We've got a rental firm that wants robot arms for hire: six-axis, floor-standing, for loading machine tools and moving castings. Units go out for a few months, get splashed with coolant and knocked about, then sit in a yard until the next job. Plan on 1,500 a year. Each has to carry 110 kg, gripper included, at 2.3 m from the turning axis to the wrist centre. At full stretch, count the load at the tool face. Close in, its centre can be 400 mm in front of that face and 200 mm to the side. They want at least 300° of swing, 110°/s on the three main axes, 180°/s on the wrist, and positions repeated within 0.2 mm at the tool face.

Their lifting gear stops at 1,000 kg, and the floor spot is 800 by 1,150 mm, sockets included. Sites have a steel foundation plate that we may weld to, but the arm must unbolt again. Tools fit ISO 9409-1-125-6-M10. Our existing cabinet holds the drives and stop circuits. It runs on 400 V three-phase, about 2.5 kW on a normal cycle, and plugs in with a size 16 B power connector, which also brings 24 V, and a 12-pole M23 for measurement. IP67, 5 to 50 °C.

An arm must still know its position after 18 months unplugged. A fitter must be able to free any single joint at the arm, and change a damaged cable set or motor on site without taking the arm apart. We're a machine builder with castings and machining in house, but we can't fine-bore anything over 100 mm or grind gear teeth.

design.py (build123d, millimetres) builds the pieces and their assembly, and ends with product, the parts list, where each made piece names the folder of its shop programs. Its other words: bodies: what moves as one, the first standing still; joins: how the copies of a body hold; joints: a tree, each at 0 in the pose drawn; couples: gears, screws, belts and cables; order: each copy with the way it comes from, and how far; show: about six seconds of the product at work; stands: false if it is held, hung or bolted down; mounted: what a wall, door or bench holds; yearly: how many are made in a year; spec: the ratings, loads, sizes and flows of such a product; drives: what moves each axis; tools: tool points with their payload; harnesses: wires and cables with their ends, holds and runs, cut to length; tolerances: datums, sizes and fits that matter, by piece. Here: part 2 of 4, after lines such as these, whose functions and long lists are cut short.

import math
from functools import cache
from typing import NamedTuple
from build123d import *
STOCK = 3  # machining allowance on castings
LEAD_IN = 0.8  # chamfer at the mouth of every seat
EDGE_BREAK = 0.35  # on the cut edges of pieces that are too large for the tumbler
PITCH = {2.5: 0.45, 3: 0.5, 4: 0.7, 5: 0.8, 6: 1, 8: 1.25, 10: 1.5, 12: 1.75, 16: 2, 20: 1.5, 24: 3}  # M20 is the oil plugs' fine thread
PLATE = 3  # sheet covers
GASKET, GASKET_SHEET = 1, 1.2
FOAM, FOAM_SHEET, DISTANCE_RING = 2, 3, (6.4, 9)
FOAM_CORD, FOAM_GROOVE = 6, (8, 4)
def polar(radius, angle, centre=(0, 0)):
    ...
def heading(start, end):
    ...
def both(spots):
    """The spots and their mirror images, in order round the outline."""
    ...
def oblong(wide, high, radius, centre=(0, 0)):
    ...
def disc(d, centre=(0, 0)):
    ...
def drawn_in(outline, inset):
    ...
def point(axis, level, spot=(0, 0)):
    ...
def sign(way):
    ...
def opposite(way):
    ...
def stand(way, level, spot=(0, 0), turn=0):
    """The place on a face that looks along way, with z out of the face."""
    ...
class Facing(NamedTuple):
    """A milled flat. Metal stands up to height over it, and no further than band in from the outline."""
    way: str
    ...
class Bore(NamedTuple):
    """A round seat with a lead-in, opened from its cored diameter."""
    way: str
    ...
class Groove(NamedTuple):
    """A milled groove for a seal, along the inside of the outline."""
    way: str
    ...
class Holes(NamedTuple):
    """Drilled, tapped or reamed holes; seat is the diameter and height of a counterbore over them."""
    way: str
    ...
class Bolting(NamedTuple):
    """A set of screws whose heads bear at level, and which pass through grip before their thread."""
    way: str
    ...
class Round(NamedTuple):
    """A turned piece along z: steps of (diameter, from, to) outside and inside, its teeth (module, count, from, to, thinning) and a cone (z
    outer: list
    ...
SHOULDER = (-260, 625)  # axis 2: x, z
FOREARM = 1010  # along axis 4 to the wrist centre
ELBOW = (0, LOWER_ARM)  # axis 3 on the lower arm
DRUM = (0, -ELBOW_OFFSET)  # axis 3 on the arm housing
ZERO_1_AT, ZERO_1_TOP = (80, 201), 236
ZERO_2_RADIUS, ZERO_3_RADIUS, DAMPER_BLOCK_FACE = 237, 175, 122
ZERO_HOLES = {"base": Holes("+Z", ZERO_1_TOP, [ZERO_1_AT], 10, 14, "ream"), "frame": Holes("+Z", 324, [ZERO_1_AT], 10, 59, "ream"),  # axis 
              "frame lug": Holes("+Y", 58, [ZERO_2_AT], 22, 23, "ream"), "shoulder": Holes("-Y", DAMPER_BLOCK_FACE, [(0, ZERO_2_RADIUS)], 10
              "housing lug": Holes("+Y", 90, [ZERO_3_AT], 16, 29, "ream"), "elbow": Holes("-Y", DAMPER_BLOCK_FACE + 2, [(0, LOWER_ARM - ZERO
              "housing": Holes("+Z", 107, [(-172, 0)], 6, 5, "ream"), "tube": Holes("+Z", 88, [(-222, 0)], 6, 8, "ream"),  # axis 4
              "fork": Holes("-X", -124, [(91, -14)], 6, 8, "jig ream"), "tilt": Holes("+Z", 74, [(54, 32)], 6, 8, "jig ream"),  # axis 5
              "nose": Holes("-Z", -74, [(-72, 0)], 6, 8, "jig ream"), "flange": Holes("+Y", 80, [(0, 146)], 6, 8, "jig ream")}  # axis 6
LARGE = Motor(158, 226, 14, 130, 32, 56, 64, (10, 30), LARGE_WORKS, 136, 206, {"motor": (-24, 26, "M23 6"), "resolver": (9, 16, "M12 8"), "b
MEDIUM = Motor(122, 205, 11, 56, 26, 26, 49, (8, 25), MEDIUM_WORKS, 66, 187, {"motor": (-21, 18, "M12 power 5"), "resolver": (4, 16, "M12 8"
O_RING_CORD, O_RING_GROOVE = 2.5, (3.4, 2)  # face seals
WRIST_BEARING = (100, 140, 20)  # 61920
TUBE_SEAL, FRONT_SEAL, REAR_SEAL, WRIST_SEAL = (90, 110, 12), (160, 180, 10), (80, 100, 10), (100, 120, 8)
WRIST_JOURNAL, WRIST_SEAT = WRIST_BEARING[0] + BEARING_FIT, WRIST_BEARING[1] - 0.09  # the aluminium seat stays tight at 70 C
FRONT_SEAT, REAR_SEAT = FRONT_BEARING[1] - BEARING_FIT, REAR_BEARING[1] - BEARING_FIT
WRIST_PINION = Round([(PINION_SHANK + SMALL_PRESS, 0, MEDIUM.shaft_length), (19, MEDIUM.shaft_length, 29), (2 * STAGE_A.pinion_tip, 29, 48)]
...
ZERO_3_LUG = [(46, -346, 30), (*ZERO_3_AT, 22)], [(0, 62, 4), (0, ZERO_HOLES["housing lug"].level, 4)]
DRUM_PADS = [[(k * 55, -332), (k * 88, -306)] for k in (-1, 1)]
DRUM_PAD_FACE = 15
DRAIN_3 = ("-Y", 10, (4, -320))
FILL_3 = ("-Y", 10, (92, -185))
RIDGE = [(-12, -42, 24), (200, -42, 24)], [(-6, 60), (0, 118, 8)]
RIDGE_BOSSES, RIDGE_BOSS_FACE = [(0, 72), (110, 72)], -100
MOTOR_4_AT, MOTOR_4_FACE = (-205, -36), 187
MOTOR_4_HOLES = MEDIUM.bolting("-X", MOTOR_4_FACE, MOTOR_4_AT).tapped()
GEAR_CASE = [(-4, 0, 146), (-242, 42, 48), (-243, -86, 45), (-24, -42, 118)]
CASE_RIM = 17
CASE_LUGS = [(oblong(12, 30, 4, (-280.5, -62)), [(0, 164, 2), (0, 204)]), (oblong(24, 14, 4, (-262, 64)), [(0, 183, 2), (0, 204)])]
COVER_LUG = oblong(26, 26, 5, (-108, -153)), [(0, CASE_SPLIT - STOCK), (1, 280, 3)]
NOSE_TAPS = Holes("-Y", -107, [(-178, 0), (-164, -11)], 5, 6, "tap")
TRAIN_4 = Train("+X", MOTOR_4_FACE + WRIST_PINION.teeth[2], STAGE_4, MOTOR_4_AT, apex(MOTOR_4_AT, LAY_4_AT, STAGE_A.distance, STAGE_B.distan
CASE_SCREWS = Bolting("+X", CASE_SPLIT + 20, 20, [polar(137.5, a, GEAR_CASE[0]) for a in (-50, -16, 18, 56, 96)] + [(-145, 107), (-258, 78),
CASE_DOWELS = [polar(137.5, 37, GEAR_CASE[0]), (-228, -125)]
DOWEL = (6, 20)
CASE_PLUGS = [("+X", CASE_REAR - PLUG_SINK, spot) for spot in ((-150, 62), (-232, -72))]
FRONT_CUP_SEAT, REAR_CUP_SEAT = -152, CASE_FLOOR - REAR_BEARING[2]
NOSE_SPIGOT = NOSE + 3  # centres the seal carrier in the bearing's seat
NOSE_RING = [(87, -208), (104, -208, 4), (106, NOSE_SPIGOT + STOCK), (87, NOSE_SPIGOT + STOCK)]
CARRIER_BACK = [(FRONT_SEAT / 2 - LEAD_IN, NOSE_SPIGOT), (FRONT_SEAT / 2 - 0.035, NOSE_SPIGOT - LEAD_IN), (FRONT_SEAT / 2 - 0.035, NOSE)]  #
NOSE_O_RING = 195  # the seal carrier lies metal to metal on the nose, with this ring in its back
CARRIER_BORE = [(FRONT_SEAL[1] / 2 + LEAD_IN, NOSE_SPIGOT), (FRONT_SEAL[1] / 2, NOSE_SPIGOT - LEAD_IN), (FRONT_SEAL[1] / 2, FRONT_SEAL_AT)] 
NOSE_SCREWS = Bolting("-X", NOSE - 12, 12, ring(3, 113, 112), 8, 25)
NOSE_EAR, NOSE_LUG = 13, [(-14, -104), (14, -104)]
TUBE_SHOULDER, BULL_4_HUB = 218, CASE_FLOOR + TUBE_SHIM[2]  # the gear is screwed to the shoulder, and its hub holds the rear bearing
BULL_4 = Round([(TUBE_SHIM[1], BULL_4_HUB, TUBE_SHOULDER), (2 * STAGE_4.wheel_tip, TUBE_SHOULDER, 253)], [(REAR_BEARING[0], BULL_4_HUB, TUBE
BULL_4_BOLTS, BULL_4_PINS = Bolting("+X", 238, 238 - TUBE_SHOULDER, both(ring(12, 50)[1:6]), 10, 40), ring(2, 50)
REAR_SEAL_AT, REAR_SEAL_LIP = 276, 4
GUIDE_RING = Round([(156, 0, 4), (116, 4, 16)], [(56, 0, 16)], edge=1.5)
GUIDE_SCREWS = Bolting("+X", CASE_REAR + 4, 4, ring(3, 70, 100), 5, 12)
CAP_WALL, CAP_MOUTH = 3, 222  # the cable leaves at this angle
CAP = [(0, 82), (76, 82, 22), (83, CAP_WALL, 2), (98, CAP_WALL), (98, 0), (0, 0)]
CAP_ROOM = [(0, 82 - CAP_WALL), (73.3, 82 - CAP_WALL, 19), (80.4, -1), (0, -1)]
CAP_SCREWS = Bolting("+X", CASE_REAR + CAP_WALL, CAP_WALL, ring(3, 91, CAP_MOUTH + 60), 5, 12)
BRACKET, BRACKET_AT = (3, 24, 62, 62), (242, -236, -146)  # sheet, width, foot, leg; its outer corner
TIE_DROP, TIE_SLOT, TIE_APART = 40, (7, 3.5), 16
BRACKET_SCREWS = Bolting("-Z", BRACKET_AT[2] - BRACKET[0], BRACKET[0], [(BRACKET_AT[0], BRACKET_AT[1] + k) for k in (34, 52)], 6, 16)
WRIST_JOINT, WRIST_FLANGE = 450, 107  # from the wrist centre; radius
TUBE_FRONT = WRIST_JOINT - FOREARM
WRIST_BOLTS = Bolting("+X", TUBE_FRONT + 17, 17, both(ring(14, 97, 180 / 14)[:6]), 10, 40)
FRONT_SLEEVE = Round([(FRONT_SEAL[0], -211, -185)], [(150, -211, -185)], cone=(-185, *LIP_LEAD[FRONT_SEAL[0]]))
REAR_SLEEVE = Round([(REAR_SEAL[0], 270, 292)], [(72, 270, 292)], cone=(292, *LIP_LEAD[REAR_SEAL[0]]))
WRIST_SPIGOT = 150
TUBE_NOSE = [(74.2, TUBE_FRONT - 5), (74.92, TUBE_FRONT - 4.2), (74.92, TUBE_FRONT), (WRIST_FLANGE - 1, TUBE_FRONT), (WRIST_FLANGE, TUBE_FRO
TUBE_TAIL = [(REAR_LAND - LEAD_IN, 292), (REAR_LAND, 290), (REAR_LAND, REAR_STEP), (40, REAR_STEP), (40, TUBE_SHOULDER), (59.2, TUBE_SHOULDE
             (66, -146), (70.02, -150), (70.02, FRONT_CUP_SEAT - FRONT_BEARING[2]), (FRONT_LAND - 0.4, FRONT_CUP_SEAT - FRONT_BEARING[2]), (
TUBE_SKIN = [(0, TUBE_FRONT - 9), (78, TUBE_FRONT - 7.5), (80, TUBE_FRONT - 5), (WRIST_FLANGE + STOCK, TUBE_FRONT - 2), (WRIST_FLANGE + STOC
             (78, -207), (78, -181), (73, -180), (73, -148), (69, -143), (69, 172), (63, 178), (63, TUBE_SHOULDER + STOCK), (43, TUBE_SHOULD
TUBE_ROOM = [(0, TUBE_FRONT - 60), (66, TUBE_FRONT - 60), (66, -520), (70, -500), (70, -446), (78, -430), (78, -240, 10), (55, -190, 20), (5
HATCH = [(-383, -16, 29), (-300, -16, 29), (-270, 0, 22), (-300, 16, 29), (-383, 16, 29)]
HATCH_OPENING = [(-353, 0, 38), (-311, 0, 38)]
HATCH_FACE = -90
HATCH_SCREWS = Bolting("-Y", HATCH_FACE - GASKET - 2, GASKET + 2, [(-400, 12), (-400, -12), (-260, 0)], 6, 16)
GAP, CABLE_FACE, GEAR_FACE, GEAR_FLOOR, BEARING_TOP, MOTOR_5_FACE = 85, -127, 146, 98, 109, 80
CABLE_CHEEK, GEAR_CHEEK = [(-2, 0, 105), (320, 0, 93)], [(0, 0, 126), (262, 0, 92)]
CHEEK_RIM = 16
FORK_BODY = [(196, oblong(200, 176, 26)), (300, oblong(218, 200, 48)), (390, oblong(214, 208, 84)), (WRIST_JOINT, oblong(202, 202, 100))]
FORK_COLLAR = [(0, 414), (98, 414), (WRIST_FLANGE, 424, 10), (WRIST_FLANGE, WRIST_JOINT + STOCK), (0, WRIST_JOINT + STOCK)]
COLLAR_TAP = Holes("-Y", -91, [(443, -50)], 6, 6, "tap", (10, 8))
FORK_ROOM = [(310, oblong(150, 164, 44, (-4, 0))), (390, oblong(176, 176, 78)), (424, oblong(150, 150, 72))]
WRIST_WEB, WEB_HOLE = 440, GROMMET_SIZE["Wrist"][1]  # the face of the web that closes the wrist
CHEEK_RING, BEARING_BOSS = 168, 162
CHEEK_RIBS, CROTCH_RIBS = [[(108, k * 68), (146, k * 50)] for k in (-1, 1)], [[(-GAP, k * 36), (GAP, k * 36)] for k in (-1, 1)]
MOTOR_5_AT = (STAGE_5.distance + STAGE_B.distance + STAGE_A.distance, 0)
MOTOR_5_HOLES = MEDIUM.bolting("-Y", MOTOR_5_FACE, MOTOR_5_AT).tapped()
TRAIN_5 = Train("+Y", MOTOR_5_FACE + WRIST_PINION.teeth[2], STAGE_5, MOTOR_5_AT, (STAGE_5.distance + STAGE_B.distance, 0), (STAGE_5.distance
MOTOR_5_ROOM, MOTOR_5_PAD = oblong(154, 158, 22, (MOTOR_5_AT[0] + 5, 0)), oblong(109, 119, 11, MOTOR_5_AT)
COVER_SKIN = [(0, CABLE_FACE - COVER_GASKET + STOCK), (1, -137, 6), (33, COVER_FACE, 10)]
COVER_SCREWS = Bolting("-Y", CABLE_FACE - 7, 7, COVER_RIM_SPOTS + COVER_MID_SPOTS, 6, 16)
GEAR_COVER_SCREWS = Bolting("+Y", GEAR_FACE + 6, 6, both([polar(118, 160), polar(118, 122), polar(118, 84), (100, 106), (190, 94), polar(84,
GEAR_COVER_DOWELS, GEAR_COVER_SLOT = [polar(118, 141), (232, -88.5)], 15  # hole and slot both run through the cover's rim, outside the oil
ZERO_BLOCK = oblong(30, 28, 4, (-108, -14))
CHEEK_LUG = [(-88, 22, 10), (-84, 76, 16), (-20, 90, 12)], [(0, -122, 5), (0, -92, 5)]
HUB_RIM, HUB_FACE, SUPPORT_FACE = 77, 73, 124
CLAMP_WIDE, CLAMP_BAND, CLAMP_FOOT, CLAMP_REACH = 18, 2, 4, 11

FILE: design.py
CLAMPS = {"well": ("-Y", -3, (5, 586), 180, 22),  # high on the tower, so that 480 mm of the harness lie along axis 1
          "pair": ("-Y", -3, (5, 604), 0, 25),
          "gather": ("+X", -12, (-128, 525), 180, 22),
          "rear": ("+Z", 340, (164, 150), 45, 28),
          "frame": ("+Z", 360, (-20, 168), 60, 28),
          "shoulder": ("+Y", 210, (-25, 62), 0, 28),
          "elbow": ("+Y", 226, (-25, 962), 0, 28),
          "top": ("+Z", 112, (-140, 52), 180, 28),
          "side": ("-Y", -117, (-104, 0), 0, 28),
          "cheek": ("-Y", -116, (146, -46), 268, 13),
          "hub": ("-Y", -SUPPORT_FACE, (-55, 0), 0, 13)}


# ================================================================ Features
def sheet_plane(axis, level=0):
    return {"X": Plane.YZ.offset(level), "Y": Plane.XZ.offset(-level), "Z": Plane.XY.offset(level)}[axis[-1]]


def blended(points, radii):
    """Lines through the points, each inner corner rounded by its radius."""
    edges, last = [], points[0]
    for before, corner, after, radius in zip(points, points[1:], points[2:], radii[1:]):
        back, on = (before - corner).normalized(), (after - corner).normalized()
        half = math.radians(back.get_angle(on)) / 2
        start, end = (corner + way * (radius / math.tan(half)) for way in (back, on))
        edges.append(Edge.make_line(last, start))
        if radius:
            edges.append(Edge.make_three_point_arc(start, corner + (back + on).normalized() * (radius / math.sin(half) - radius), end))
        last = end
    return edges + [Edge.make_line(last, points[-1])]


def polygon(profile):
    closed = [*profile, profile[0]]
    return Face(Wire(blended([Vector(*p[:2]) for p in closed], [sum(p[2:]) for p in closed])))


def wraps(outline):
    """For each circle of an outline: centre, radius, the angle at which the band meets it and the angle that it wraps."""
    if len(outline) == 1:
        return [(outline[0][:2], outline[0][2], 0, 360)]
    pairs = list(zip(outline, [*outline[1:], outline[0]]))
    if sum(p[0] * q[1] - p[1] * q[0] for p, q in pairs) < -1e-6:
        return wraps(outline[::-1])
    leaves = [math.degrees(math.atan2(q[1] - p[1], q[0] - p[0]) - math.acos((p[2] - q[2]) / math.dist(p[:2], q[:2]))) for p, q in pairs]
    return [(c[:2], c[2], leaves[k - 1], (leaves[k] - leaves[k - 1]) % 360 - 360 * (c[2] < 0)) for k, c in enumerate(outline)]


def band(outline, inset=0):
    """The face inside an outline."""
    if len(outline) == 1:
        return Face(Wire.make_circle(outline[0][2] - inset, Plane((*outline[0][:2], 0))))
    arcs = [[polar(r - inset, start + sweep * t, centre) for t in (0, 0.5, 1)] for centre, r, start, sweep in wraps(outline)]
    return Face(Wire([e for k, arc in enumerate(arcs) for e in (Edge.make_line(arcs[k - 1][2], arc[0]), Edge.make_three_point_arc(*arc))]))


def prism(axis, outline, start, end, inset=0):
    """An outline extruded from one level to another."""
    with BuildPart() as body:
        with BuildSketch(sheet_plane(axis, start)) as sketch:
            add(band(outline, inset))
        extrude(sketch.sketch, abs(end - start), dir=point(axis, end - start).normalized())
    return body.part


def turned(axis, profile, centre=(0, 0)):
    """A profile revolved about a line along the axis."""
    along, across = point(axis, 1), point(axis, 0, (0, -1))
    with BuildPart() as body:
        with BuildSketch(Plane(point(axis, 0, centre), x_dir=across, z_dir=across.cross(along))) as sketch:
            add(polygon(profile))
        revolve(sketch.sketch, Axis(point(axis, 0, centre), along))
    return body.part


def mound(axis, outline, profile):
    """A cast body: a profile of insets, with its draft and blends, swept round an outline."""
    up = -1 if axis[-1] == "Y" else 1
    rows = [(profile[0][0] + 100, profile[0][1]), *profile, (profile[-1][0] + 100, profile[-1][1])]
    section = blended([Vector(-row[0], 0, up * row[1]) for row in rows], [sum(row[2:]) for row in rows])[1:-1]
    faces = [band(outline, -end.X).moved(Pos(0, 0, end.Z)) for end in (section[0] @ 0, section[-1] @ 1)]
    arcs = wraps(outline)
    for k, (centre, radius, start, sweep) in enumerate(arcs):
        here, there = Vector(polar(radius, start, centre)), Vector(polar(arcs[k - 1][1], start, arcs[k - 1][0]))
        for edge in section:
            edge = edge.moved(Pos(here) * Rot(0, 0, start))
            faces.append(Face.revolve(edge, abs(sweep), Axis((*centre, 0), (0, 0, sweep))))
            if len(arcs) > 1:
                faces.append(Face.extrude(edge, there - here))
    return Solid(Shell(faces)).fix().moved(sheet_plane(axis).location)


def boss(way, level, spots, d, height, edge=2, draft=3):
    """A drafted boss or pad round one or more spots, with its top at level."""
    return mound(way, [(*spot, d / 2) for spot in spots], [(-height * math.tan(math.radians(draft)), level - sign(way) * height), (0, level, edge)])


def drafted(body, level, angle=1):
    """Leans the two sides of a symmetric body inward over a level."""
    side = body.rotate(Axis((0, 0, level), (1, 0, 0)), angle).split(Plane.ZX).split(Plane.XY.offset(level))
    return side + side.mirror(Plane.ZX)


def lofted(axis, sections):
    return Solid.make_loft([band(outline).outer_wire().moved(sheet_plane(axis, level).location) for level, outline in sections])


def grow(piece, bodies, blend):
    """Adds bodies to a casting, and blends them into it."""
    add(bodies)
    fillet(piece.edges(Select.NEW), blend)


def drilled_depth(holes):
    """How deep the drill's full diameter goes."""
    return holes.depth + {"drill": 0, "jig ream": 0, "ream": 1.5, "tap": 2 * PITCH.get(holes.d, 0)}[holes.kind]


def drill_size(holes):
    return holes.d - {"drill": 0, "jig ream": 0, "ream": 0.2 if holes.d <= 13 else 0.25, "tap": PITCH.get(holes.d, 0)}[holes.kind]


def chips(cut):
    """The room that a machined feature takes."""
    out = sign(cut.way)
    if isinstance(cut, Facing):
        return [prism(cut.way, cut.outline, cut.level, cut.level + out * cut.height)]
    if isinstance(cut, Groove):
        return [flat_piece(cut.way, cut.level, cut.depth, cut.outline, [drawn_in(cut.outline, cut.wide)])]
    r = cut.d / 2
    if isinstance(cut, Bore):
        profile, spots = [(0, 0), (r + LEAD_IN, 0), (r, -LEAD_IN), (r, -cut.depth), (0, -cut.depth)], [cut.centre]
    else:
        core, deep, spots = drill_size(cut) / 2, drilled_depth(cut), cut.spots
        mouth = [(0, cut.seat[1]), (cut.seat[0] / 2, cut.seat[1]), (cut.seat[0] / 2, 0), (r, 0)] if cut.seat else [(0, 1), (r, 1)]
        below = [(core, -cut.depth), (core, -deep)] if core < r else []
        profile = [*mouth, (r, -cut.depth), *below, (0, -deep - core / math.tan(math.radians(cut.tip / 2)))]
    tool = turned("Z", profile)
    return [tool.moved(stand(cut.way, cut.level, spot)) for spot in spots]


def machine(cuts):
    """Takes the machined features out of the piece being built."""
    for cut in cuts:
        if isinstance(cut, Facing):
            add(chips(cut), mode=Mode.SUBTRACT)
    for kind in (Bore, Groove, Holes):
        if rooms := [room for cut in cuts if isinstance(cut, kind) for room in chips(cut)]:
            add(rooms, mode=Mode.SUBTRACT)


def stepped(steps, edge, outside=True, cone=()):
    """The (radius, z) line of a stepped shaft or bore, with each proud corner chamfered."""
    out, line = 1 if outside else -1, []
    for k, (d, start, end) in enumerate(steps):
        for z, way, other in ((start, 1, steps[k - 1][0] if k else None), (end, -1, steps[k + 1][0] if k + 1 < len(steps) else None)):
            proud = other is None or out * (d - other) > 0
            rise, length = cone[1:] if cone[:1] == (z,) else (edge, edge)
            line += [(d / 2 - out * rise, z), (d / 2, z + way * length)][::way] if proud else [(d / 2, z)]
    return line


def round_lines(piece):
    """The outer and the inner line of a turned piece, both rising in z."""
    low, high = piece.outer[0][1], piece.outer[-1][2]
    inner = stepped(piece.inner, piece.edge, False) or [(0, low), (0, high)]
    if inner[0][1] > low:
        inner = [(0, low), (0, inner[0][1]), (inner[1][0], inner[0][1]), *inner[2:]]
    return stepped(piece.outer, piece.edge, cone=piece.cone), inner


def gear_face(module, count, thinning):
    """Involute teeth of 20 degrees, the first one on +x."""
    pitch, angle = module * count / 2, math.radians(20)
    base, root, tip = pitch * math.cos(angle), pitch - 1.25 * module, pitch + 1.05 * module
    involute = lambda r: math.tan(math.acos(base / r)) - math.acos(base / r)
    half = lambda r: math.degrees((math.pi / 2 - thinning / module) / count + involute(pitch) - involute(max(r, base)))
    arcs, edges = [(base, (2 * base + pitch) / 3, pitch), (pitch, (pitch + tip) / 2, tip)] if base > root else [(root, pitch, tip)], []
    for k in range(count):
        mid, step = 360 * k / count, 360 / count
        flank = lambda r, side: polar(r, mid + side * half(r))
        edges += [Edge.make_three_point_arc(*[flank(r, side) for r in radii]) for radii in arcs for side in (-1, 1)]
        edges += [Edge.make_line(flank(tip, -1), flank(tip, 1)), Edge.make_line(flank(root, 1), polar(root, mid + step - half(root)))]
        if base > root:
            edges += [Edge.make_line(flank(root, side), flank(base, side)) for side in (-1, 1)]
    return Face(Wire(edges))


def round_piece(sizes, cuts=()):
    outer, inner = round_lines(sizes)
    with BuildPart() as piece:
        with BuildSketch(Plane.XZ):
            Polygon(*outer, *inner[::-1], align=None)
        revolve(axis=Axis.Z)
        if sizes.teeth:
            module, count, start, end, thinning = sizes.teeth
            with BuildSketch(Plane.XY.offset(start)):
                Circle(module * (count / 2 + 3))
                add(gear_face(module, count, thinning), mode=Mode.SUBTRACT)
            extrude(amount=end - start, mode=Mode.SUBTRACT)
        machine(cuts)
    return piece.part


def flat_piece(way, level, thick, outline, openings=(), screws=()):
    """A plate or gasket whose outer face lies at level."""
    with BuildPart() as plate:
        with BuildSketch(sheet_plane(way, level)):
            add(band(outline))
            for opening in openings:
                add(band(opening), mode=Mode.SUBTRACT)
            for bolting in screws:
                with Locations(*bolting.spots):
                    Circle(bolting.hole / 2, mode=Mode.SUBTRACT)
        extrude(amount=thick, dir=point(way, -sign(way)))
    return plate.part


def deburred(blank):
    """A level plate with both edges of its outline broken."""
    with BuildPart() as plate:
        add(blank)
        chamfer([edge for face in plate.faces().filter_by(Plane.XY) for edge in face.outer_wire().edges()], EDGE_BREAK)
    return plate.part


def gasket(way, face, outline, wide, screws, sheet=GASKET_SHEET):
    """A rim gasket on a face, with an eye round each screw."""
    with BuildPart() as seal:
        with BuildSketch(sheet_plane(way, face)):
            add(band(outline))
            add(band(outline, wide), mode=Mode.SUBTRACT)
            with Locations(*screws):
                Circle(7.5)
                Circle(3.3, mode=Mode.SUBTRACT)
            add(band(outline, 1.5), mode=Mode.INTERSECT)
        extrude(amount=sheet, dir=point(way, sign(way)))
    return seal.part


def foam_cord(groove):
    """An endless gasket of square section, against the inner wall of its groove. It is drawn as cut, and like the O-rings at half the groove's depth."""
    top = groove.level + sign(groove.way) * (FOAM_CORD - groove.depth) / 2
    return flat_piece(groove.way, top, FOAM_CORD, drawn_in(groove.outline, groove.wide - FOAM_CORD), [drawn_in(groove.outline, groove.wide)])


def foam_gasket(way, face, outline, opening, screws):
    """A flat gasket on a face, with an eye round the distance ring of each screw."""
    with BuildPart() as seal:
        with BuildSketch(sheet_plane(way, face)):
            add(band(outline))
            add(band(opening), mode=Mode.SUBTRACT)
            with Locations(*screws):
                Circle(DISTANCE_RING[1] / 2 + 4)
                Circle(DISTANCE_RING[1] / 2, mode=Mode.SUBTRACT)
            add(band(outline, 0.5), mode=Mode.INTERSECT)
        extrude(amount=FOAM_SHEET, dir=point(way, sign(way)))
    return seal.part


def finished(skin, room, cuts):
    """A casting: its skin, less its room, machined."""
    with BuildPart() as piece:
        add(skin)
        add(room, mode=Mode.SUBTRACT)
        machine(cuts)
    return piece.part


def clamp_screw(name):
    way, level, spot = CLAMPS[name][:3]
    return Bolting(way, level + sign(way) * CLAMP_FOOT, CLAMP_FOOT, [spot], 6, 16)


def clamp_boss(name, height):
    way, level, spot = CLAMPS[name][:3]
    return boss(way, level, [spot], 20, height)


def plug_boss(way, level, spot):
    return boss(way, level + sign(way), [spot], 36, 30)


def plug_hole(way, level, spot, depth=16):
    return Holes(way, level, [spot], 20, depth, "tap", (30, STOCK))


def dowel_seats(way, face, first, second, slot_depth=DOWEL[1] / 2 + 2):
    """In a cover: a reamed hole for the first dowel, and for the second a slot that points at it."""
    slot = [(*polar(k, heading(second, first), second), DOWEL[0] / 2 + 0.07) for k in (-0.6, 0.6)]
    return [Holes(way, face, [first], DOWEL[0], DOWEL[1] / 2 + 4, "ream"), Facing(way, face - sign(way) * slot_depth, slot, slot_depth, cutter=5)]


def motor_seat(motor, way, face, centre, wall):
    return [Facing(way, face, oblong(motor.side + 44, motor.side + 44, 34, centre)), Bore(way, face, centre, motor.pilot, wall, motor.pilot - 2 * STOCK), motor.bolting(way, face, centre).tapped()]


def lay_bosses(train, cover=False):
    """The cast bosses for the axles of a train, in its housing or in its cover."""
    way, level = (opposite(train.way), LAY_ROOM - STOCK) if cover else (train.way, STOCK)
    return [boss(way, train.level + level, [seat], LAY_BOSS, 18, 0) for seat in train.locks.spots]


def foot_seats(train, floor):
    """In the housing: the pads and seats of the axles, and the seat in which the motor slides."""
    return [*[cut for seat in train.locks.spots for cut in (Facing(train.way, train.level, disc(LAY_BOSS + 6, seat), cutter=20), Bore(train.way, train.level, seat, *FOOT_SEAT))],
            Bore(train.way, floor, train.motor, MEDIUM.pilot + 2 * MOTOR_SLIDE, 24, MEDIUM.pilot - 2 * STOCK)]


def journal_seats(train):
    """In the cover: the seats of the axles, and the holes through which they are set and locked."""
    way, face, (relief, deep) = opposite(train.way), train.level + LAY_ROOM, RACE_RELIEF
    return [*[cut for seat in train.locks.spots for cut in (Facing(way, face, disc(LAY_BOSS + 6, seat), cutter=20), Facing(way, face + deep, disc(relief, seat), deep, cutter=12),
                                                            Bore(way, face + deep, seat, JOURNAL_SEAT, AXLE_END - LAY_ROOM - deep))],
            Holes(train.way, train.level + LOCK_SEAT, train.locks.spots, 12, 6, "drill", (LOCK_WASHER[1] + 1, STOCK))]


def pin_holes(way, level, spots, depth=DRIVE_PIN[2] / 2 + 1):
    return Holes(way, level, spots, DRIVE_PIN[1], depth)


def gear_holes(bolts, pins):
    """The holes through an output gear, which is drawn along z."""
    return [bolts._replace(way="+Z").clear(), pin_holes("+Z", bolts.level, pins, bolts.grip + 0.5)]


# ================================================================ Base
@cache
def base_skin():
    rib = mound("Z", *RIB)
    with BuildPart() as foot:
        add(mound("Z", *FOOT))
        add([drafted(mound("Y", *FOOT_CHEEKS), BASE_RIM), boss("-Z", PAD_TOP - STOCK, both([polar(FLOOR_CIRCLE / 2, FLOOR_PAIR)]), 66, 12, 0)])
        add(mound("Z", *FOOT_POCKET), mode=Mode.SUBTRACT)
    with BuildPart() as base:
        add(turned("Z", BASE_SKIN))
        grow(base, [rib.rotate(Axis.Z, angle) for angle in RIB_ANGLES], 3)
        with PolarLocations(0, 4, 45):
            add(foot.part)
        add([mound("Z", *TUNNEL), drafted(mound("Y", *DRAIN_WALLS), BASE_RIM), mound("Z", *STOP_BLOCK), boss("+Z", ZERO_1_TOP, [ZERO_1_AT], 24, 48)])
        add([mound("Z", *BASE_LEDGE).rotate(Axis.Z, angle) for angle in BASE_LEDGE_ANGLES])
        add(drafted(mound("Y", *DRAIN_CHANNEL), BASE_RIM, -1), mode=Mode.SUBTRACT)
    return base.part


@cache
def base_room():
    with BuildPart() as room:
        add(turned("Z", BASE_ROOM))
        add([mound("Z", *RIB_ROOM).rotate(Axis.Z, angle) for angle in RIB_ANGLES])
        add(mound("Z", *TUNNEL_ROOM))
        add(prism("X", CABLE_WINDOW, 330, 380) & mound("Z", *TUNNEL))
        add([mound("Y", *DRAIN_WALLS), mound("Z", *DRAIN_BOSS)], mode=Mode.SUBTRACT)
        add([boss("-Z", BASE_RIM - 2, [spot], 22, 120, 0, 1.5) for spot in BOTTOM_SCREWS.spots], mode=Mode.SUBTRACT)
    return room.part


GUIDE_HOLES = Holes("+Z", FOOT_TOP + 2, GUIDE_SPOTS, 16, 32)
BASE_CUTS = [*[Facing("-Z", PAD_TOP, [(*spot, 40) for spot in FLOOR_SPOTS[k:k + 2]]) for k in range(0, 8, 2)],
             Holes("-Z", PAD_COLLAR + 1, FLOOR_SPOTS, FLOOR_BOLTS.hole, 21, "drill", (36, PAD_COLLAR - PAD_TOP + 2)), Facing("-Z", BASE_CEILING, disc(250), band=85), CARRIER_1_BOLTS.clear(), TUBE_SCREWS.tapped(), BOTTOM_SCREWS.tapped(),
             Facing("-Z", BASE_CEILING + O_RING_GROOVE[0], disc(TUBE_SEAL[0] + 2 * O_RING_GROOVE[1] + 0.1), O_RING_GROOVE[0], 10, 20), Holes("-Z", BASE_CEILING, [SUMP_PORT], FITTING_THREAD, 22, "tap"),
             Facing("+Z", BASE_TOP, disc(390), band=155), Bore("+Z", BASE_TOP, (0, 0), 260, BASE_TOP - REDUCER_1_FACE, 82), Bore("+Z", REDUCER_1_FACE, (0, 0), *SUMP, 82),
             Bore("+Z", REDUCER_1_FACE - SUMP[1], (0, 0), TUBE_SEAL[0], 20, 82),
             Holes("+Z", FOOT_TOP, FLOOR_SPOTS, FLOOR_BOLTS.hole, 8, "drill", (48, 5)), GUIDE_HOLES, ZERO_HOLES["base"],
             Facing("+X", BOX_FRONT, oblong(540, 230, 34, (0, 115)), 6.5), BOX_SCREWS.tapped(), plug_hole(*DRAIN_1), Holes(*DRAIN_1[:2], [DRAIN_1[2]], FITTING_THREAD, 42, "tap")]


def make_base():
    return finished(base_skin(), base_room(), BASE_CUTS)


@cache
def rear_box_skin():
    with BuildPart() as box:
        add(mound("Z", BOX_OUTLINE, BOX_SKIN))
        add(mound("Z", BOX_PAD, [(4, 12, 5), BOX_SKIN[1]]))
        add(prism("Y", BOX_LEDGE, 18 - BOX_WIDE / 2, BOX_WIDE / 2 - 18))
        split(bisect_by=Plane.XY.offset(BOX_TOP + STOCK), keep=Keep.BOTTOM)
    return box.part


@cache
def rear_box_room():
    with BuildPart() as room:
        add(mound("Z", *BOX_ROOM))
        add([mound("X", *PANEL_PAD), *[boss("+Z", BOX_TOP + 6, [spot], 18, 186, 0, 1) for spot in LID_SCREWS.spots]], mode=Mode.SUBTRACT)
        add([prism("Z", LID_GROOVE.outline, BOX_TOP - 20, BOX_TOP + STOCK, LID_FLANGE), prism("X", PANEL_WINDOW, BOX_REAR - 20, BOX_REAR - 6, STOCK)])
        add(boss("+Z", EARTH_SCREW.joint + STOCK, EARTH_SCREW.spots, 20, 45, 0), mode=Mode.SUBTRACT)
        add([boss("-X", BOX_REAR - 19, [spot], 15, 12) for spot in PANEL_SCREWS.spots], mode=Mode.SUBTRACT)
    return room.part

REAR_BOX_CUTS = [Facing("+Z", BOX_TOP, oblong(300, BOX_WIDE + 40, 34, (490, 0)), band=75), LID_GROOVE, LID_SCREWS.tapped(), Facing("+Z", EARTH_SCREW.joint, disc(26, *EARTH_SCREW.spots), cutter=20), EARTH_SCREW.tapped(),
                 Facing("-X", BOX_FRONT, oblong(370, 230, 34, (0, 105)), 7), *[Bore("-X", BOX_FRONT, spot, GROMMET_SIZE[name][1], 14) for name, spot in BOX_GROMMETS_AT.items()], Holes("-X", BOX_FRONT, BOX_SCREWS.spots, BOX_SCREWS.hole, 13),
                 Facing("+X", BOX_REAR, oblong(292, 112, 12, (0, 68)), 6, 50, 20), Facing("+X", BOX_REAR - 18, PANEL_WINDOW, 25, cutter=20), PANEL_GROOVE, PANEL_SCREWS.tapped()]


def make_rear_box():
    return finished(rear_box_skin(), rear_box_room(), REAR_BOX_CUTS)


def box_lid_blank():
    return flat_piece("+Z", LID_SCREWS.level, LID_SHEET, LID, screws=[LID_SCREWS])


def make_box_lid():
    return deburred(box_lid_blank())


def make_lid_gasket():
    return foam_cord(LID_GROOVE)


def make_panel_gasket():
    return foam_cord(PANEL_GROOVE)


def bottom_plate_blank():
    return flat_piece("-Z", BOTTOM_SCREWS.level, PLATE, BOTTOM_PLATE, [WEEP_HOLE], [BOTTOM_SCREWS])


def make_bottom_plate():
    return deburred(bottom_plate_blank())


def connector_panel_blank():
    return flat_piece("+X", PANEL_SCREWS.level, PANEL_SHEET, PANEL, [POWER_CUTOUT, SIGNAL_CUTOUT], [PANEL_SCREWS])


def make_connector_panel():
    with BuildPart() as panel:
        add(connector_panel_blank())
        machine([POWER_SCREWS.tapped(), SIGNAL_SCREWS.tapped()])
    return panel.part


def make_floor_pad():
    return round_piece(FLOOR_PAD)


CABLE_TUBE_CUTS = [TUBE_SCREWS.clear()]
CENTRE_GEAR_CUTS = [CENTRE_GEAR_SCREWS.clear()]


def make_cable_tube():
    return round_piece(CABLE_TUBE, CABLE_TUBE_CUTS)


def make_centre_gear():
    return round_piece(CENTRE_GEAR, CENTRE_GEAR_CUTS)


def make_axis_1_pinion():
    return round_piece(PINION_1)


# ================================================================ Frame
@cache
def frame_skin():
    drain_rib = [(SHOULDER[0], SHOULDER[1] - 80, 60), (*DRAIN_2[2], 26)]
    with BuildPart() as frame:
        add(turned("Z", FRAME_DISC))
        add(mound("Z", *FRAME_BLOCK))
        add(lofted("Z", TOWER))
        add(prism("Y", disc(HUB_CLEARANCE, SHOULDER), SHOULDER_FACE - 1, 200), mode=Mode.SUBTRACT)
        add(turned("Y", SHOULDER_DRUM, SHOULDER))
        add(mound("Y", *MOTOR_2_PAD))
        grow(frame, mound("Y", *ZERO_2_LUG), 3)
        add([boss("-Y", DRUM_BOSS_FACE, [spot], 24, 45, 2, 8) for spot in DRUM_BOSSES])
        add(boss("-Y", -10, [DRUM_PIP], 32, 25, 8))
        add([mound("Y", drain_rib, [(0, -42, 5), (-12, 20)]), boss("-Y", DRAIN_2[1] - 1, [DRAIN_2[2]], 34, 30)])
        add([plug_boss(*FILL_1), plug_boss(*FILL_2)])
        add([mound("Z", *FRAME_BAR), mound("Z", *FRAME_PAD), mound("Y", *STOP_PIN_PAD)])
        add(mound("Z", *MOTOR_1_PEDESTAL))
        add(mound("Y", RECESS, [(0, RECESS_FACE - STOCK), (-1, 24)]))
        add(boss("+X", GLAND_FACE, [GLAND_AT], *GLAND_BOSS))
        add(boss("-Z", STOP_PIN_SEAT - STOCK, [STOP_PIN_AT], 66, 62, 3))
        add([turned("Y", SHOULDER_HORN, spot) for spot in SHOULDER_HORNS])
        add([boss(*CLAMPS["well"][:2], TOWER_LUG, 20, 28), clamp_boss("gather", 54), clamp_boss("rear", 26), clamp_boss("frame", 28)])
    return frame.part


@cache
def frame_room():
    with BuildPart() as room:
        add(lofted("Z", TOWER_ROOM))
        for pocket in NOSE_ROOMS:
            add(lofted("X", pocket))
        add([turned("Y", SHOULDER_WALL, SHOULDER), prism("Y", OIL_WAY, -90, 90, -10)], mode=Mode.SUBTRACT)
        add(prism("Y", TOWER_WINDOW, -103, 0))
        add([boss(*CLAMPS["well"][:2], TOWER_LUG, 20, 28), boss("+X", GLAND_FACE + 1, [GLAND_AT], *GLAND_BOSS)], mode=Mode.SUBTRACT)
        add([turned("Z", REDUCER_1_ROOM), prism("Z", disc(28, STOP_PIN_AT), STOP_PIN_SEAT - 25, STOP_PIN_SEAT + 46)])
        add(turned("Z", PINION_1_ROOM, MOTOR_1_AT))
        add(turned("Y", SHOULDER_ROOM, SHOULDER))
        add(prism("Y", OIL_WAY, -28, 12))
        with BuildPart():
            add(mound("Y", RECESS, [(RECESS_WALL, RECESS_FACE - 30), (RECESS_WALL, RECESS_FLOOR, 3)]))
            add([boss("-Y", RECESS_FACE - 31, [spot], 16, 140, 0, 1.5) for spot in PLATE_SCREWS.spots + BATTERY_SCREWS.spots], mode=Mode.SUBTRACT)
            add(prism("Y", *RECESS_CORNER), mode=Mode.SUBTRACT)
    return room.part


FRAME_CUTS = [Facing("-Z", FRAME_FOOT, disc(420), band=50, cutter=20), Bore("-Z", FRAME_FOOT, (0, 0), 330, 16, 322), CASE_1_BOLTS.tapped(),
              Facing("-Z", TUBE_SEAL_AT, disc(140), band=20), Bore("-Z", TUBE_SEAL_AT, (0, 0), TUBE_SEAL[1], TUBE_SEAL[2], 102),
              Facing("-Z", STOP_PIN_SEAT, disc(70, STOP_PIN_AT), cutter=20), Bore("-Z", STOP_PIN_SEAT, STOP_PIN_AT, 36, 50, 28), NOSE_DRAIN,
              *motor_seat(LARGE, "+Z", MOTOR_1_FACE, MOTOR_1_AT, 8)[1:], Facing("+Z", MOTOR_1_FACE, oblong(174, 174, 12, MOTOR_1_AT), cutter=20, band=45),
              clamp_screw("rear").tapped(), clamp_screw("frame").tapped(), Holes("+Z", 329, [(0, -182)], 12, 18, "tap", (32, 26)), ZERO_HOLES["frame"],
              Facing("+Y", SHOULDER_FACE, disc(HUB_CLEARANCE - 2, SHOULDER), band=58), Bore("+Y", SHOULDER_FACE, SHOULDER, 310, 17, 302), CASE_2_BOLTS.tapped(), ZERO_HOLES["frame lug"],
              *[Holes("+Y", -y, [spot], 16, 22, "tap") for y, spot in FORK_LIFT_HOLES],
              Facing("-Y", MOTOR_2_FACE, oblong(162, 162, 16, SHOULDER), cutter=20, band=45), *motor_seat(LARGE, "-Y", MOTOR_2_FACE, SHOULDER, 8)[1:],
              Facing("-Y", RECESS_FACE, [(*c[:2], c[2] + 15) for c in RECESS], band=40), PLATE_SCREWS.tapped(), BATTERY_SCREWS.tapped(), HOLDER_SCREWS.tapped(), clamp_screw("well").tapped(), clamp_screw("pair").tapped(),
              Holes("-Y", DRUM_BOSS_FACE, DRUM_BOSSES, 10, 16, "tap"),
              *[Holes("-Y", y, [spot], 16, 22, "tap") for y, spot in FORK_LIFT_HOLES], plug_hole(*DRAIN_2, 36), plug_hole(*FILL_1, 32), plug_hole(*FILL_2, 44), Holes("-Y", -38, [(STOP_PIN_AT[0], STOP_PIN_SCREW)], 10, 28, "tap", (16, 12)),
              Holes("+X", GLAND_FACE, [GLAND_AT], GROMMET_SIZE["Frame"][1], 40), clamp_screw("gather").tapped()]


def make_frame():
    return finished(frame_skin(), frame_room(), [*FRAME_CUTS, FRAME_DIMPLE])


def make_stop_pin():
    _, *shoulders = max(STOP_PIN.outer)
    with BuildPart() as pin:
        add(round_piece(STOP_PIN))
        fillet([pin.edges().filter_by(GeomType.CIRCLE).filter_by_position(Axis.Z, z - 0.1, z + 0.1).sort_by(SortBy.RADIUS)[0] for z in shoulders], STOP_PIN_FILLET)
    return pin.part


def measurement_cover_blank():
    openings = [BATTERY_OPENING, disc(VENT_D - 4, VENT_AT), *[disc(BUTTON_THREAD[0] + 0.2, spot) for spot in BUTTONS], *[disc(4.2, spot) for spot in BOARD_POSTS]]
    return flat_piece("-Y", PLATE_FACE, PLATE, RECESS, openings, [PLATE_SCREWS, BATTERY_SCREWS])


TEST_PORT = TEST_SCREW.tapped()._replace(depth=PLATE + 2)


def make_measurement_cover():
    with BuildPart() as cover:
        add(measurement_cover_blank())
        machine([TEST_PORT])
    return cover.part


def make_cover_grip():
    return prism("Z", oblong(*COVER_GRIP[:2], 4), 0, COVER_GRIP[2])


def make_measurement_gasket():
    return foam_gasket("-Y", RECESS_FACE, RECESS, drawn_in(RECESS, RECESS_WALL), PLATE_SCREWS.spots + BATTERY_SCREWS.spots)


def make_battery_hatch():
    return flat_piece("-Y", BATTERY_SCREWS.level, PLATE, BATTERY_HATCH, screws=[BATTERY_SCREWS])


def make_battery_gasket():
    return foam_gasket("-Y", PLATE_FACE, BATTERY_HATCH, BATTERY_OPENING, BATTERY_SCREWS.spots)


def make_battery_holder():
    """A spring clip with flared jaws, each of which presses on the battery with about 12 N."""
    sheet, wide, high = HOLDER
    half = BATTERY[0] / 2 - 0.1
    flare, angle = HOLDER_FLARE
    tip = polar(flare, 90 - angle, (half, high))
    jaw = [tip, (half, high, HOLDER_BEND + sheet), (half, sheet, HOLDER_BEND), (0, sheet), (0, 0), (half + sheet, 0, HOLDER_BEND + sheet),
           (half + sheet, high - sheet * math.tan(math.radians(angle / 2)), HOLDER_BEND), polar(sheet, -angle, tip)]
    with BuildPart() as clip:
        with BuildSketch(Plane.XZ):
            add(polygon(jaw))
            mirror(about=Plane.YZ)
        extrude(amount=wide / 2, both=True)
        with Locations(*[(0, spot[1] - BATTERY_AT[1]) for spot in HOLDER_SCREWS.spots]):
            Hole(HOLDER_SCREWS.hole / 2)
    return clip.part


def board_spot(spot):
    """Where a place on the measurement cover lies on the boards behind it."""
    return spot[0] - BOARD_AT[0], BOARD_AT[1] - spot[1]


def bare_board(sockets):
    pegs = [y - along for y, poles in sockets for along in ([0.75 * poles - 1.5] if poles <= 6 else [2.15, 1.5 * poles - 5.15])]
    with BuildPart() as board:
        with BuildSketch():
            Rectangle(*BOARD[:2])
            with Locations(*map(board_spot, BOARD_POSTS)):
                Circle(1.6, mode=Mode.SUBTRACT)
            with Locations(*[(SOCKET_ROW + 4.32, y) for y in pegs]):
                Circle(1.5, mode=Mode.SUBTRACT)
        extrude(amount=BOARD[2])
    return board.part


def make_brake_release_board():
    return bare_board(BRAKE_SOCKETS)


def make_measurement_board():
    return bare_board(MEASURE_SOCKETS)


# ================================================================ Lower arm
def arm_back(inset):
    """All that lies beyond the lower arm's outer face."""
    line = [(p[0] - inset, *p[1:]) for p in ARM_BACK]
    with BuildPart() as beyond:
        with BuildSketch(Plane.YZ):
            add(polygon([*line, (400, line[-1][1]), (400, line[0][1])]))
        extrude(amount=250, both=True)
    return beyond.part


@cache
def lower_arm_skin():
    with BuildPart() as arm:
        add(mound("Y", ARM_OUTLINE, ARM_SKIN))
        add(arm_back(0), mode=Mode.SUBTRACT)
        add([turned("Y", SHOULDER_SKIRT), turned("Y", ELBOW_SKIRT, ELBOW)])
        grow(arm, [boss("-Y", ARM_INNER - 16, [spot], 20, 20, 6, 15) for spot in ARM_PIPS], 6)
        add([mound("Y", bed, [(0, DAMPER_SEAT, 1), (-3, ARM_INNER + 3)]) for bed in DAMPER_BEDS])
        add([mound("Y", block, [(1, DAMPER_BLOCK_FACE, 3), (0, ARM_INNER)]) for block in DAMPER_BLOCKS])
        add([turned("Y", SHOULDER_CUP), turned("Y", ELBOW_CUP, ELBOW), turned("Y", SHOULDER_WELL), turned("Y", ELBOW_WELL, ELBOW)], mode=Mode.SUBTRACT)
        add([clamp_boss("shoulder", 18), clamp_boss("elbow", 46), mound("Y", *GATE_PAD)])
        add([*[mound("Y", pad, EDGE_PADS[1]) for pad in EDGE_PADS[0]], boss("-Y", ARM_INNER + 4, [EDGE_PIP], 20, 22, 3)])
    return arm.part


@cache
def lower_arm_room():
    with BuildPart() as room:
        add(mound("Y", ARM_OUTLINE, ARM_ROOM))
        add(prism("Z", disc(900), *ARM_HOLLOW), mode=Mode.INTERSECT)
        add(arm_back(ARM_WALL), mode=Mode.SUBTRACT)
        add([turned("Y", SHOULDER_HUB), turned("Y", ELBOW_HUB, ELBOW)], mode=Mode.SUBTRACT)
        add([prism("Z", *port) for port in ARM_PORTS])
        add(mound("Y", ARM_WINDOW, [(1, ARM_INNER - 30), (-0.5, ARM_INNER + 20)]))
    return room.part


LOWER_ARM_CUTS = [Facing("-Y", OUTPUT_2 - 6, disc(290)), Bore("-Y", OUTPUT_2 - 6, (0, 0), 272, 6), Facing("-Y", OUTPUT_3 - 6, disc(246, ELBOW)), Bore("-Y", OUTPUT_3 - 6, ELBOW, 210, 6),
                  DAMPER_SCREWS.tapped(), Holes("-Y", DAMPER_BLOCK_FACE + 2, [(0, 268)], 8, 12, "tap", (22, 3)), ZERO_HOLES["shoulder"], ZERO_HOLES["elbow"],
                  CARRIER_2_BOLTS.clear(26, 4), CARRIER_3_BOLTS.clear(20, 4), clamp_screw("shoulder").tapped(), clamp_screw("elbow").tapped()]


def make_lower_arm():
    return finished(lower_arm_skin(), lower_arm_room(), LOWER_ARM_CUTS)


def make_stop_damper():
    with BuildPart() as damper:
        add(mound("Z", oblong(*DAMPER[:2], 5), [(0, 0), (0.5, DAMPER[2], 2)]))
        with Locations((0, 0, DAMPER[2])):
            CounterBoreHole(DAMPER_SCREWS.hole / 2, 6, DAMPER[2] - DAMPER_SCREWS.grip)
    return damper.part


# ================================================================ Arm housing
@cache
def arm_housing_skin():
    with BuildPart() as housing:
        add(turned("X", BARREL))
        grow(housing, mound("X", GEAR_CASE, [(2, CASE_FRONT, 12), (0, CASE_SPLIT + STOCK)]), 8)
        add(mound("Y", *NECK))
        add(turned("Y", ELBOW_DRUM, DRUM))
        add(mound("Y", *NECK_RIB))
        add(mound("Y", *MOTOR_3_PAD))
        add(mound("Y", *HORN_GUSSET))
        add([lofted("Z", NECK_PROW), *[mound("X", *lug) for lug in CASE_LUGS]])
        add([mound("Y", horn, [(0, 76, 3), (0, HORN_TIP, 3)]) for horn in ELBOW_HORNS])
        grow(housing, mound("Y", *ZERO_3_LUG), 3)
        add([boss("-Y", DRUM_PAD_FACE, pair, 24, 30) for pair in DRUM_PADS])
        add([plug_boss(*DRAIN_3), plug_boss(*FILL_3)])
        add(mound("Z", *RIDGE))
        add([boss("-Y", RIDGE_BOSS_FACE, [spot], 26, 40) for spot in RIDGE_BOSSES])
        add(mound("X", oblong(130, 130, 14, MOTOR_4_AT), [(0, MOTOR_4_FACE - STOCK), (-1, CASE_FRONT + 6)]))
        add([mound("X", disc(2 * NOSE_EAR, spot), [(0, NOSE - STOCK), (0, NOSE + 42, 8)]) for spot in NOSE_SCREWS.spots])
        add([clamp_boss("top", 28), clamp_boss("side", 14), boss("-Z", BRACKET_AT[2], BRACKET_SCREWS.spots, 22, 24)])
    return housing.part


@cache
def arm_housing_room():
    with BuildPart() as room:
        add(mound("X", GEAR_CASE, [(CASE_RIM, CASE_FLOOR - 3, 4), (CASE_RIM, CASE_SPLIT + 35)]))
        add(lay_bosses(TRAIN_4), mode=Mode.SUBTRACT)
        add([boss("+X", CASE_FLOOR + 1, [spot], 22, 6, 1) for spot in MOTOR_4_HOLES.spots], mode=Mode.SUBTRACT)
        add(turned("X", BARREL_ROOM))
        add(prism("X", disc(MEDIUM.pilot - 2 * STOCK, MOTOR_4_AT), MOTOR_4_FACE - 30, CASE_FLOOR))
        add(turned("Y", ELBOW_ROOM, DRUM))
    return room.part


ARM_HOUSING_CUTS = [Facing("+X", CASE_SPLIT, [(*c[:2], c[2] + 20) for c in GEAR_CASE], band=40),
                    Bore("+X", CASE_FLOOR - 3, (0, 0), REAR_SEAT, CASE_FLOOR - 3 - REAR_CUP_SEAT, 146), *foot_seats(TRAIN_4, CASE_FLOOR - 3),
                    CASE_SCREWS.tapped(), Holes("+X", CASE_SPLIT, CASE_DOWELS, DOWEL[0], DOWEL[1] / 2, "ream"),
                    Facing("-X", NOSE, disc(270), band=45), Bore("-X", NOSE, (0, 0), FRONT_SEAT, FRONT_CUP_SEAT - NOSE, 170), NOSE_SCREWS.tapped(),
                    Facing("-X", MOTOR_4_FACE, oblong(136, 136, 12, MOTOR_4_AT), cutter=20),
                    Facing("+Y", ELBOW_FACE, disc(304, DRUM), band=35), Bore("+Y", ELBOW_FACE, DRUM, 244, 17, 234), CASE_3_BOLTS.tapped(), ZERO_HOLES["housing lug"],
                    Facing("-Y", MOTOR_3_FACE, oblong(138, 138, 12, DRUM), cutter=20), *motor_seat(MEDIUM, "-Y", MOTOR_3_FACE, DRUM, 26)[1:], Holes("-Y", DRUM_PAD_FACE, sum(DRUM_PADS, []), 10, 14, "tap"),
                    Holes("-Y", RIDGE_BOSS_FACE, RIDGE_BOSSES, 10, 14, "tap"), NOSE_TAPS, plug_hole(*DRAIN_3, 42), plug_hole(*FILL_3, 42), clamp_screw("side").tapped(),
                    clamp_screw("top").tapped(), ZERO_HOLES["housing"], BRACKET_SCREWS.tapped()]


def make_arm_housing():
    return finished(arm_housing_skin(), arm_housing_room(), [*ARM_HOUSING_CUTS, MOTOR_4_HOLES])


@cache
def seal_carrier_skin():
    with BuildPart() as cap:
        add(turned("X", [(0, NOSE_RING[0][1]), *NOSE_RING[1:3], (0, NOSE_RING[3][1])]))
        add([boss("-X", level, spots, d, NOSE_SPIGOT + STOCK - level) for level, spots, d in ((NOSE_RING[0][1] + 2, NOSE_LUG, 16), *[(NOSE_SCREWS.level - 2, [spot], 2 * NOSE_EAR - 2) for spot in NOSE_SCREWS.spots])])
    return cap.part


def seal_carrier_room():
    return mound("X", disc(2 * NOSE_RING[0][0]), [(4, NOSE_RING[0][1] - 1), (3, NOSE_SPIGOT + STOCK + 1)])


SEAL_CARRIER_CUTS = [Groove("+X", NOSE, disc(NOSE_O_RING + O_RING_CORD + O_RING_GROOVE[0]), *O_RING_GROOVE, 3), NOSE_SCREWS.clear(16, 3)]

def make_seal_carrier():
    top = NOSE_SPIGOT + 2 * STOCK
    with BuildPart() as carrier:
        add(finished(seal_carrier_skin(), seal_carrier_room(), SEAL_CARRIER_CUTS))
        add(turned("X", [(0, CARRIER_BORE[-1][1]), *CARRIER_BORE[::-1], *CARRIER_BACK, (140, CARRIER_BACK[-1][1]), (140, top), (0, top)]), mode=Mode.SUBTRACT)
    return carrier.part


@cache
def gear_case_cover_skin():
    with BuildPart() as cover:
        add(mound("X", GEAR_CASE, [(0, CASE_SPLIT - STOCK), (2, CASE_REAR, 14)]))
        add(mound("X", *COVER_LUG))
    return cover.part


@cache
def gear_case_cover_room():
    with BuildPart() as room:
        add(mound("X", GEAR_CASE, [(CASE_RIM, CASE_SPLIT - STOCK - 1), (CASE_RIM + 2, CASE_REAR - 9, 5)]))
        add([boss("-X", CASE_REAR - 16, [(0, 0)], 200, 10), boss("-X", REAR_SEAL_AT - REAR_SEAL_LIP, [(0, 0)], REAR_SEAL[1] + 20, 10)], mode=Mode.SUBTRACT)
        add([*lay_bosses(TRAIN_4, True), *[boss("-X", CASE_SPLIT - STOCK - 2, [spot], 24, 37, 0) for spot in CASE_SCREWS.spots]], mode=Mode.SUBTRACT)
    return room.part


GEAR_CASE_COVER_CUTS = [Facing("-X", CASE_SPLIT, [(*c[:2], c[2] + 22) for c in GEAR_CASE], band=50), *journal_seats(TRAIN_4), *dowel_seats("-X", CASE_SPLIT, *CASE_DOWELS),
                        Bore("+X", CASE_REAR, (0, 0), REAR_SEAL[1], CASE_REAR - REAR_SEAL_AT), Facing("+X", REAR_SEAL_AT - REAR_SEAL_LIP - 1, disc(REAR_SEAL[0] + 8), REAR_SEAL_LIP + 1, cutter=20),
                        CASE_SCREWS.clear(20, 18), GUIDE_SCREWS.tapped(), CAP_SCREWS.tapped(), *[plug_hole(*plug, 12) for plug in CASE_PLUGS]]


def make_gear_case_cover():
    return finished(gear_case_cover_skin(), gear_case_cover_room(), GEAR_CASE_COVER_CUTS)


GUIDE_RING_CUTS = [Holes("+Z", GUIDE_SCREWS.grip, GUIDE_SCREWS.spots, GUIDE_SCREWS.hole, GUIDE_SCREWS.grip + 0.5)]


def make_cable_guide_ring():
    return round_piece(GUIDE_RING, GUIDE_RING_CUTS)


def cable_cap_skin():
    with BuildPart() as cap:
        add(turned("Z", CAP))
        add(mound("Z", oblong(80, 40, 8, (92, 0)), [(0, -2), (-6, CAP[0][1] + 2)]).rotate(Axis.Z, CAP_MOUTH), mode=Mode.SUBTRACT)
        with Locations(*CAP_SCREWS.spots):
            Hole(CAP_SCREWS.hole / 2)
    return cap.part


def make_cable_cap():
    return finished(cable_cap_skin(), turned("Z", CAP_ROOM), [])


def make_cable_bracket():
    sheet, wide, foot, leg = BRACKET
    with BuildPart() as bracket:
        with BuildSketch(Plane.YZ):
            add(polygon([(foot, 0), (0, 0, 2 * sheet), (0, -leg), (sheet, -leg), (sheet, -sheet, sheet), (foot, -sheet)]))
        extrude(amount=wide / 2, both=True)
        with Locations(*[(0, spot[1] - BRACKET_AT[1]) for spot in BRACKET_SCREWS.spots]):
            Hole(BRACKET_SCREWS.hole / 2)
        with BuildSketch(Plane.XZ):
            with Locations((0, -TIE_DROP)), GridLocations(0, TIE_APART, 1, 2):
                SlotOverall(*TIE_SLOT)
        extrude(amount=-sheet, mode=Mode.SUBTRACT)
    return bracket.part


def make_wrist_pinion():
    return round_piece(WRIST_PINION)


def make_first_lay_pinion():
    return round_piece(FIRST_PINION)


def make_first_lay_wheel():
    return round_piece(FIRST_WHEEL)


def make_second_lay_pinion():
    return round_piece(SECOND_PINION)


def make_second_lay_wheel():
    return round_piece(SECOND_WHEEL)


LAY_AXLE_CUTS = [Facing("+Z", AXLE_END - AXLE_SLOT[1], [(k * (JOURNAL_SEAT / 2 + 1), 0, AXLE_SLOT[0] / 2 + 0.1) for k in (-1, 1)], AXLE_SLOT[1], cutter=AXLE_SLOT[0]),
                 TRAIN_4.locks.tapped()._replace(way="+Z", level=AXLE_END, spots=[(0, 0)])]


def make_lay_axle():
    foot, (track, start, end), journal = AXLE.outer
    with BuildPart() as axle:
        add(round_piece(Round([foot, (journal[0], start, AXLE_END)])))
        add(turned("Z", [(0, start), (track / 2, start), (track / 2, end - AXLE.edge), (track / 2 - AXLE.edge, end), (0, end)], (THROW, 0)))
        add(tube(AXLE_GROOVE[0], JOURNAL_SEAT, *AXLE_GROOVE[1:]), mode=Mode.SUBTRACT)
        machine(LAY_AXLE_CUTS)
    return axle.part


AXIS_4_GEAR_CUTS = gear_holes(BULL_4_BOLTS, BULL_4_PINS)


def make_axis_4_gear():
    return round_piece(BULL_4, AXIS_4_GEAR_CUTS)


# ================================================================ Forearm tube
@cache
def forearm_tube_skin():
    with BuildPart() as tube:
        add(turned("X", TUBE_SKIN))
        grow(tube, mound("Y", HATCH, [(-3, HATCH_FACE - STOCK), (-6, -60)]), 3)
    return tube.part


@cache
def forearm_tube_room():
    with BuildPart() as room:
        add(turned("X", TUBE_ROOM))
        add(mound("Y", HATCH_OPENING, [(1, HATCH_FACE - 30), (-0.5, -55)]))
    return room.part


FOREARM_TUBE_CUTS = [Facing("-Y", HATCH_FACE, [(*c[:2], c[2] + 14) for c in HATCH], band=45), HATCH_SCREWS.tapped(), ZERO_HOLES["tube"]]
TUBE_END_HOLES = [Holes("-X", TUBE_FRONT, WRIST_BOLTS.spots, WRIST_BOLTS.hole, WRIST_BOLTS.grip + 1), BULL_4_BOLTS.tapped(), pin_holes("+X", TUBE_SHOULDER, BULL_4_PINS)]
FLANGE_BACK = [(r, WRIST_BOLTS.level + x) for r, x in ((82, 0), (WRIST_FLANGE - EDGE_BREAK, 0), (WRIST_FLANGE + 1, -1 - EDGE_BREAK), (120, -1 - EDGE_BREAK), (120, 4), (81.5, 4), (82, 3))]  # as turned


def make_forearm_tube():
    with BuildPart() as tube:
        add(forearm_tube_skin())
        add(forearm_tube_room(), mode=Mode.SUBTRACT)
        for line, out in ((TUBE_NOSE, -10), (TUBE_TAIL, 10)):
            end = line[0][1]
            add(turned("X", [(0, end), *line, (120, line[-1][1]), (120, end + out), (0, end + out)]), mode=Mode.SUBTRACT)
        add(turned("X", FLANGE_BACK), mode=Mode.SUBTRACT)
        machine([*FOREARM_TUBE_CUTS, *TUBE_END_HOLES])
    return tube.part


def make_front_seal_sleeve():
    return round_piece(FRONT_SLEEVE)


def make_rear_seal_sleeve():
    return round_piece(REAR_SLEEVE)


def make_forearm_hatch():
    return flat_piece("-Y", HATCH_SCREWS.level, HATCH_SCREWS.grip - GASKET, HATCH, screws=[HATCH_SCREWS])


def make_hatch_gasket():
    return flat_piece("-Y", HATCH_FACE - GASKET_SHEET, GASKET_SHEET, HATCH, [HATCH_OPENING], [HATCH_SCREWS])


# ================================================================ Wrist
@cache
def wrist_fork_skin():
    with BuildPart() as fork:
        add(lofted("X", FORK_BODY))
        fillet(fork.faces().sort_by(Axis.X)[0].edges(), 14)
        add(turned("X", FORK_COLLAR))
        add(mound("Y", CABLE_CHEEK, [(0, CABLE_FACE - STOCK), (1, -GAP, 10)]))
        add(mound("Y", GEAR_CHEEK, [(14, GAP, 8), (1, 100, 12), (0, GEAR_FACE + STOCK)]))
        grow(fork, [boss(way, -sign(way) * (GAP - 5), [(0, 0)], CHEEK_RING, 8) for way in ("+Y", "-Y")], 2)
        add(mound("Y", ZERO_BLOCK, [(0, GAP - 3, 2), (-1, GAP + 14)]))
        add(mound("Y", *CHEEK_LUG))
        add([*[boss("-Y", GAP - 3, rib, 10, 5) for rib in CHEEK_RIBS], *[boss("-X", FORK_BODY[0][0] - 5, rib, 9, 8) for rib in CROTCH_RIBS]])
    return fork.part


@cache
def wrist_fork_room():
    with BuildPart() as room:
        add(mound("Y", CABLE_CHEEK, [(8, CABLE_FACE - 30), (9, -GAP - 9, 4)]))
        add(boss("-Y", -BEARING_TOP - STOCK, [(0, 0)], BEARING_BOSS, 21, 0), mode=Mode.SUBTRACT)
        add([boss("-Y", CABLE_FACE - 31, [spot], 15, 68, 0, 1) for spot in COVER_SCREWS.spots], mode=Mode.SUBTRACT)
        add(clamp_boss("cheek", 26), mode=Mode.SUBTRACT)
        add(mound("Y", MOTOR_5_ROOM, [(0, -GAP - 12), (0, MOTOR_5_FACE + 1, 4)]))
        add(lofted("X", FORK_ROOM))
        add(prism("Y", MOTOR_5_PAD, MOTOR_5_FACE - STOCK, GAP), mode=Mode.SUBTRACT)
        add(prism("Y", oblong(84, 96, 26, (361, 0)), -GAP - 12, -20))
        add(turned("X", [(0, 420), (WEB_HOLE / 2 - STOCK, 420), (WEB_HOLE / 2 - STOCK, WRIST_WEB), (WRIST_SPIGOT / 2 - 7, WRIST_WEB, 4), (WRIST_SPIGOT / 2 - 7, WRIST_JOINT + 35), (0, WRIST_JOINT + 35)]))
        with BuildPart():
            add(mound("Y", GEAR_CHEEK, [(CHEEK_RIM, GEAR_FLOOR, 3), (CHEEK_RIM, GEAR_FACE + 30)]))
            add([boss("+Y", BEARING_TOP + STOCK, [(0, 0)], BEARING_BOSS, 16, 0), *lay_bosses(TRAIN_5)], mode=Mode.SUBTRACT)
            add([boss("+Y", GEAR_FLOOR + 6, [spot], 20, 8, 1) for spot in MOTOR_5_HOLES.spots], mode=Mode.SUBTRACT)
        add(prism("Y", disc(MEDIUM.pilot - 2 * STOCK, MOTOR_5_AT), 60, 110))
        add(prism("Y", disc(WRIST_SEAL[1] - 2 * STOCK), -120, 120))
    return room.part


def cheek_seats(way):
    out = sign(way)
    return [Facing(way, out * BEARING_TOP, disc(BEARING_BOSS + 6), band=30), Bore(way, out * BEARING_TOP, (0, 0), WRIST_SEAT, WRIST_BEARING[2], 112), Bore(way, out * (BEARING_TOP - WRIST_BEARING[2]), (0, 0), WRIST_SEAL[1], 10, 112)]


WRIST_FORK_CUTS = [Facing("+Y", GEAR_FACE, [(*c[:2], c[2] + 20) for c in GEAR_CHEEK], band=40), *cheek_seats("+Y"), *foot_seats(TRAIN_5, GEAR_FLOOR),
                   GEAR_COVER_SCREWS.tapped(), Holes("+Y", GEAR_FACE, GEAR_COVER_DOWELS, DOWEL[0], DOWEL[1] / 2, "ream"),
                   Facing("-Y", CABLE_FACE, [(*c[:2], c[2] + 10) for c in CABLE_CHEEK]), *cheek_seats("-Y"), Facing("-Y", MOTOR_5_FACE, oblong(110, 120, 11, MOTOR_5_AT), cutter=20),
                   COVER_SCREWS.tapped(), clamp_screw("cheek").tapped(), COLLAR_TAP,
                   Facing("+X", WRIST_JOINT, disc(230), band=50), Bore("+X", WRIST_JOINT, (0, 0), WRIST_SPIGOT, 6, 134), Bore("+X", WRIST_WEB, (0, 0), WEB_HOLE, 17, WEB_HOLE - 2 * STOCK),
                   WRIST_BOLTS._replace(level=WRIST_BOLTS.level + FOREARM).tapped()]
FORK_JIG_HOLES = [MOTOR_5_HOLES, ZERO_HOLES["fork"]]


def make_wrist_fork():
    return finished(wrist_fork_skin(), wrist_fork_room(), [*WRIST_FORK_CUTS, *FORK_JIG_HOLES])


@cache
def wrist_cover_skin():
    return mound("Y", CABLE_CHEEK, COVER_SKIN)
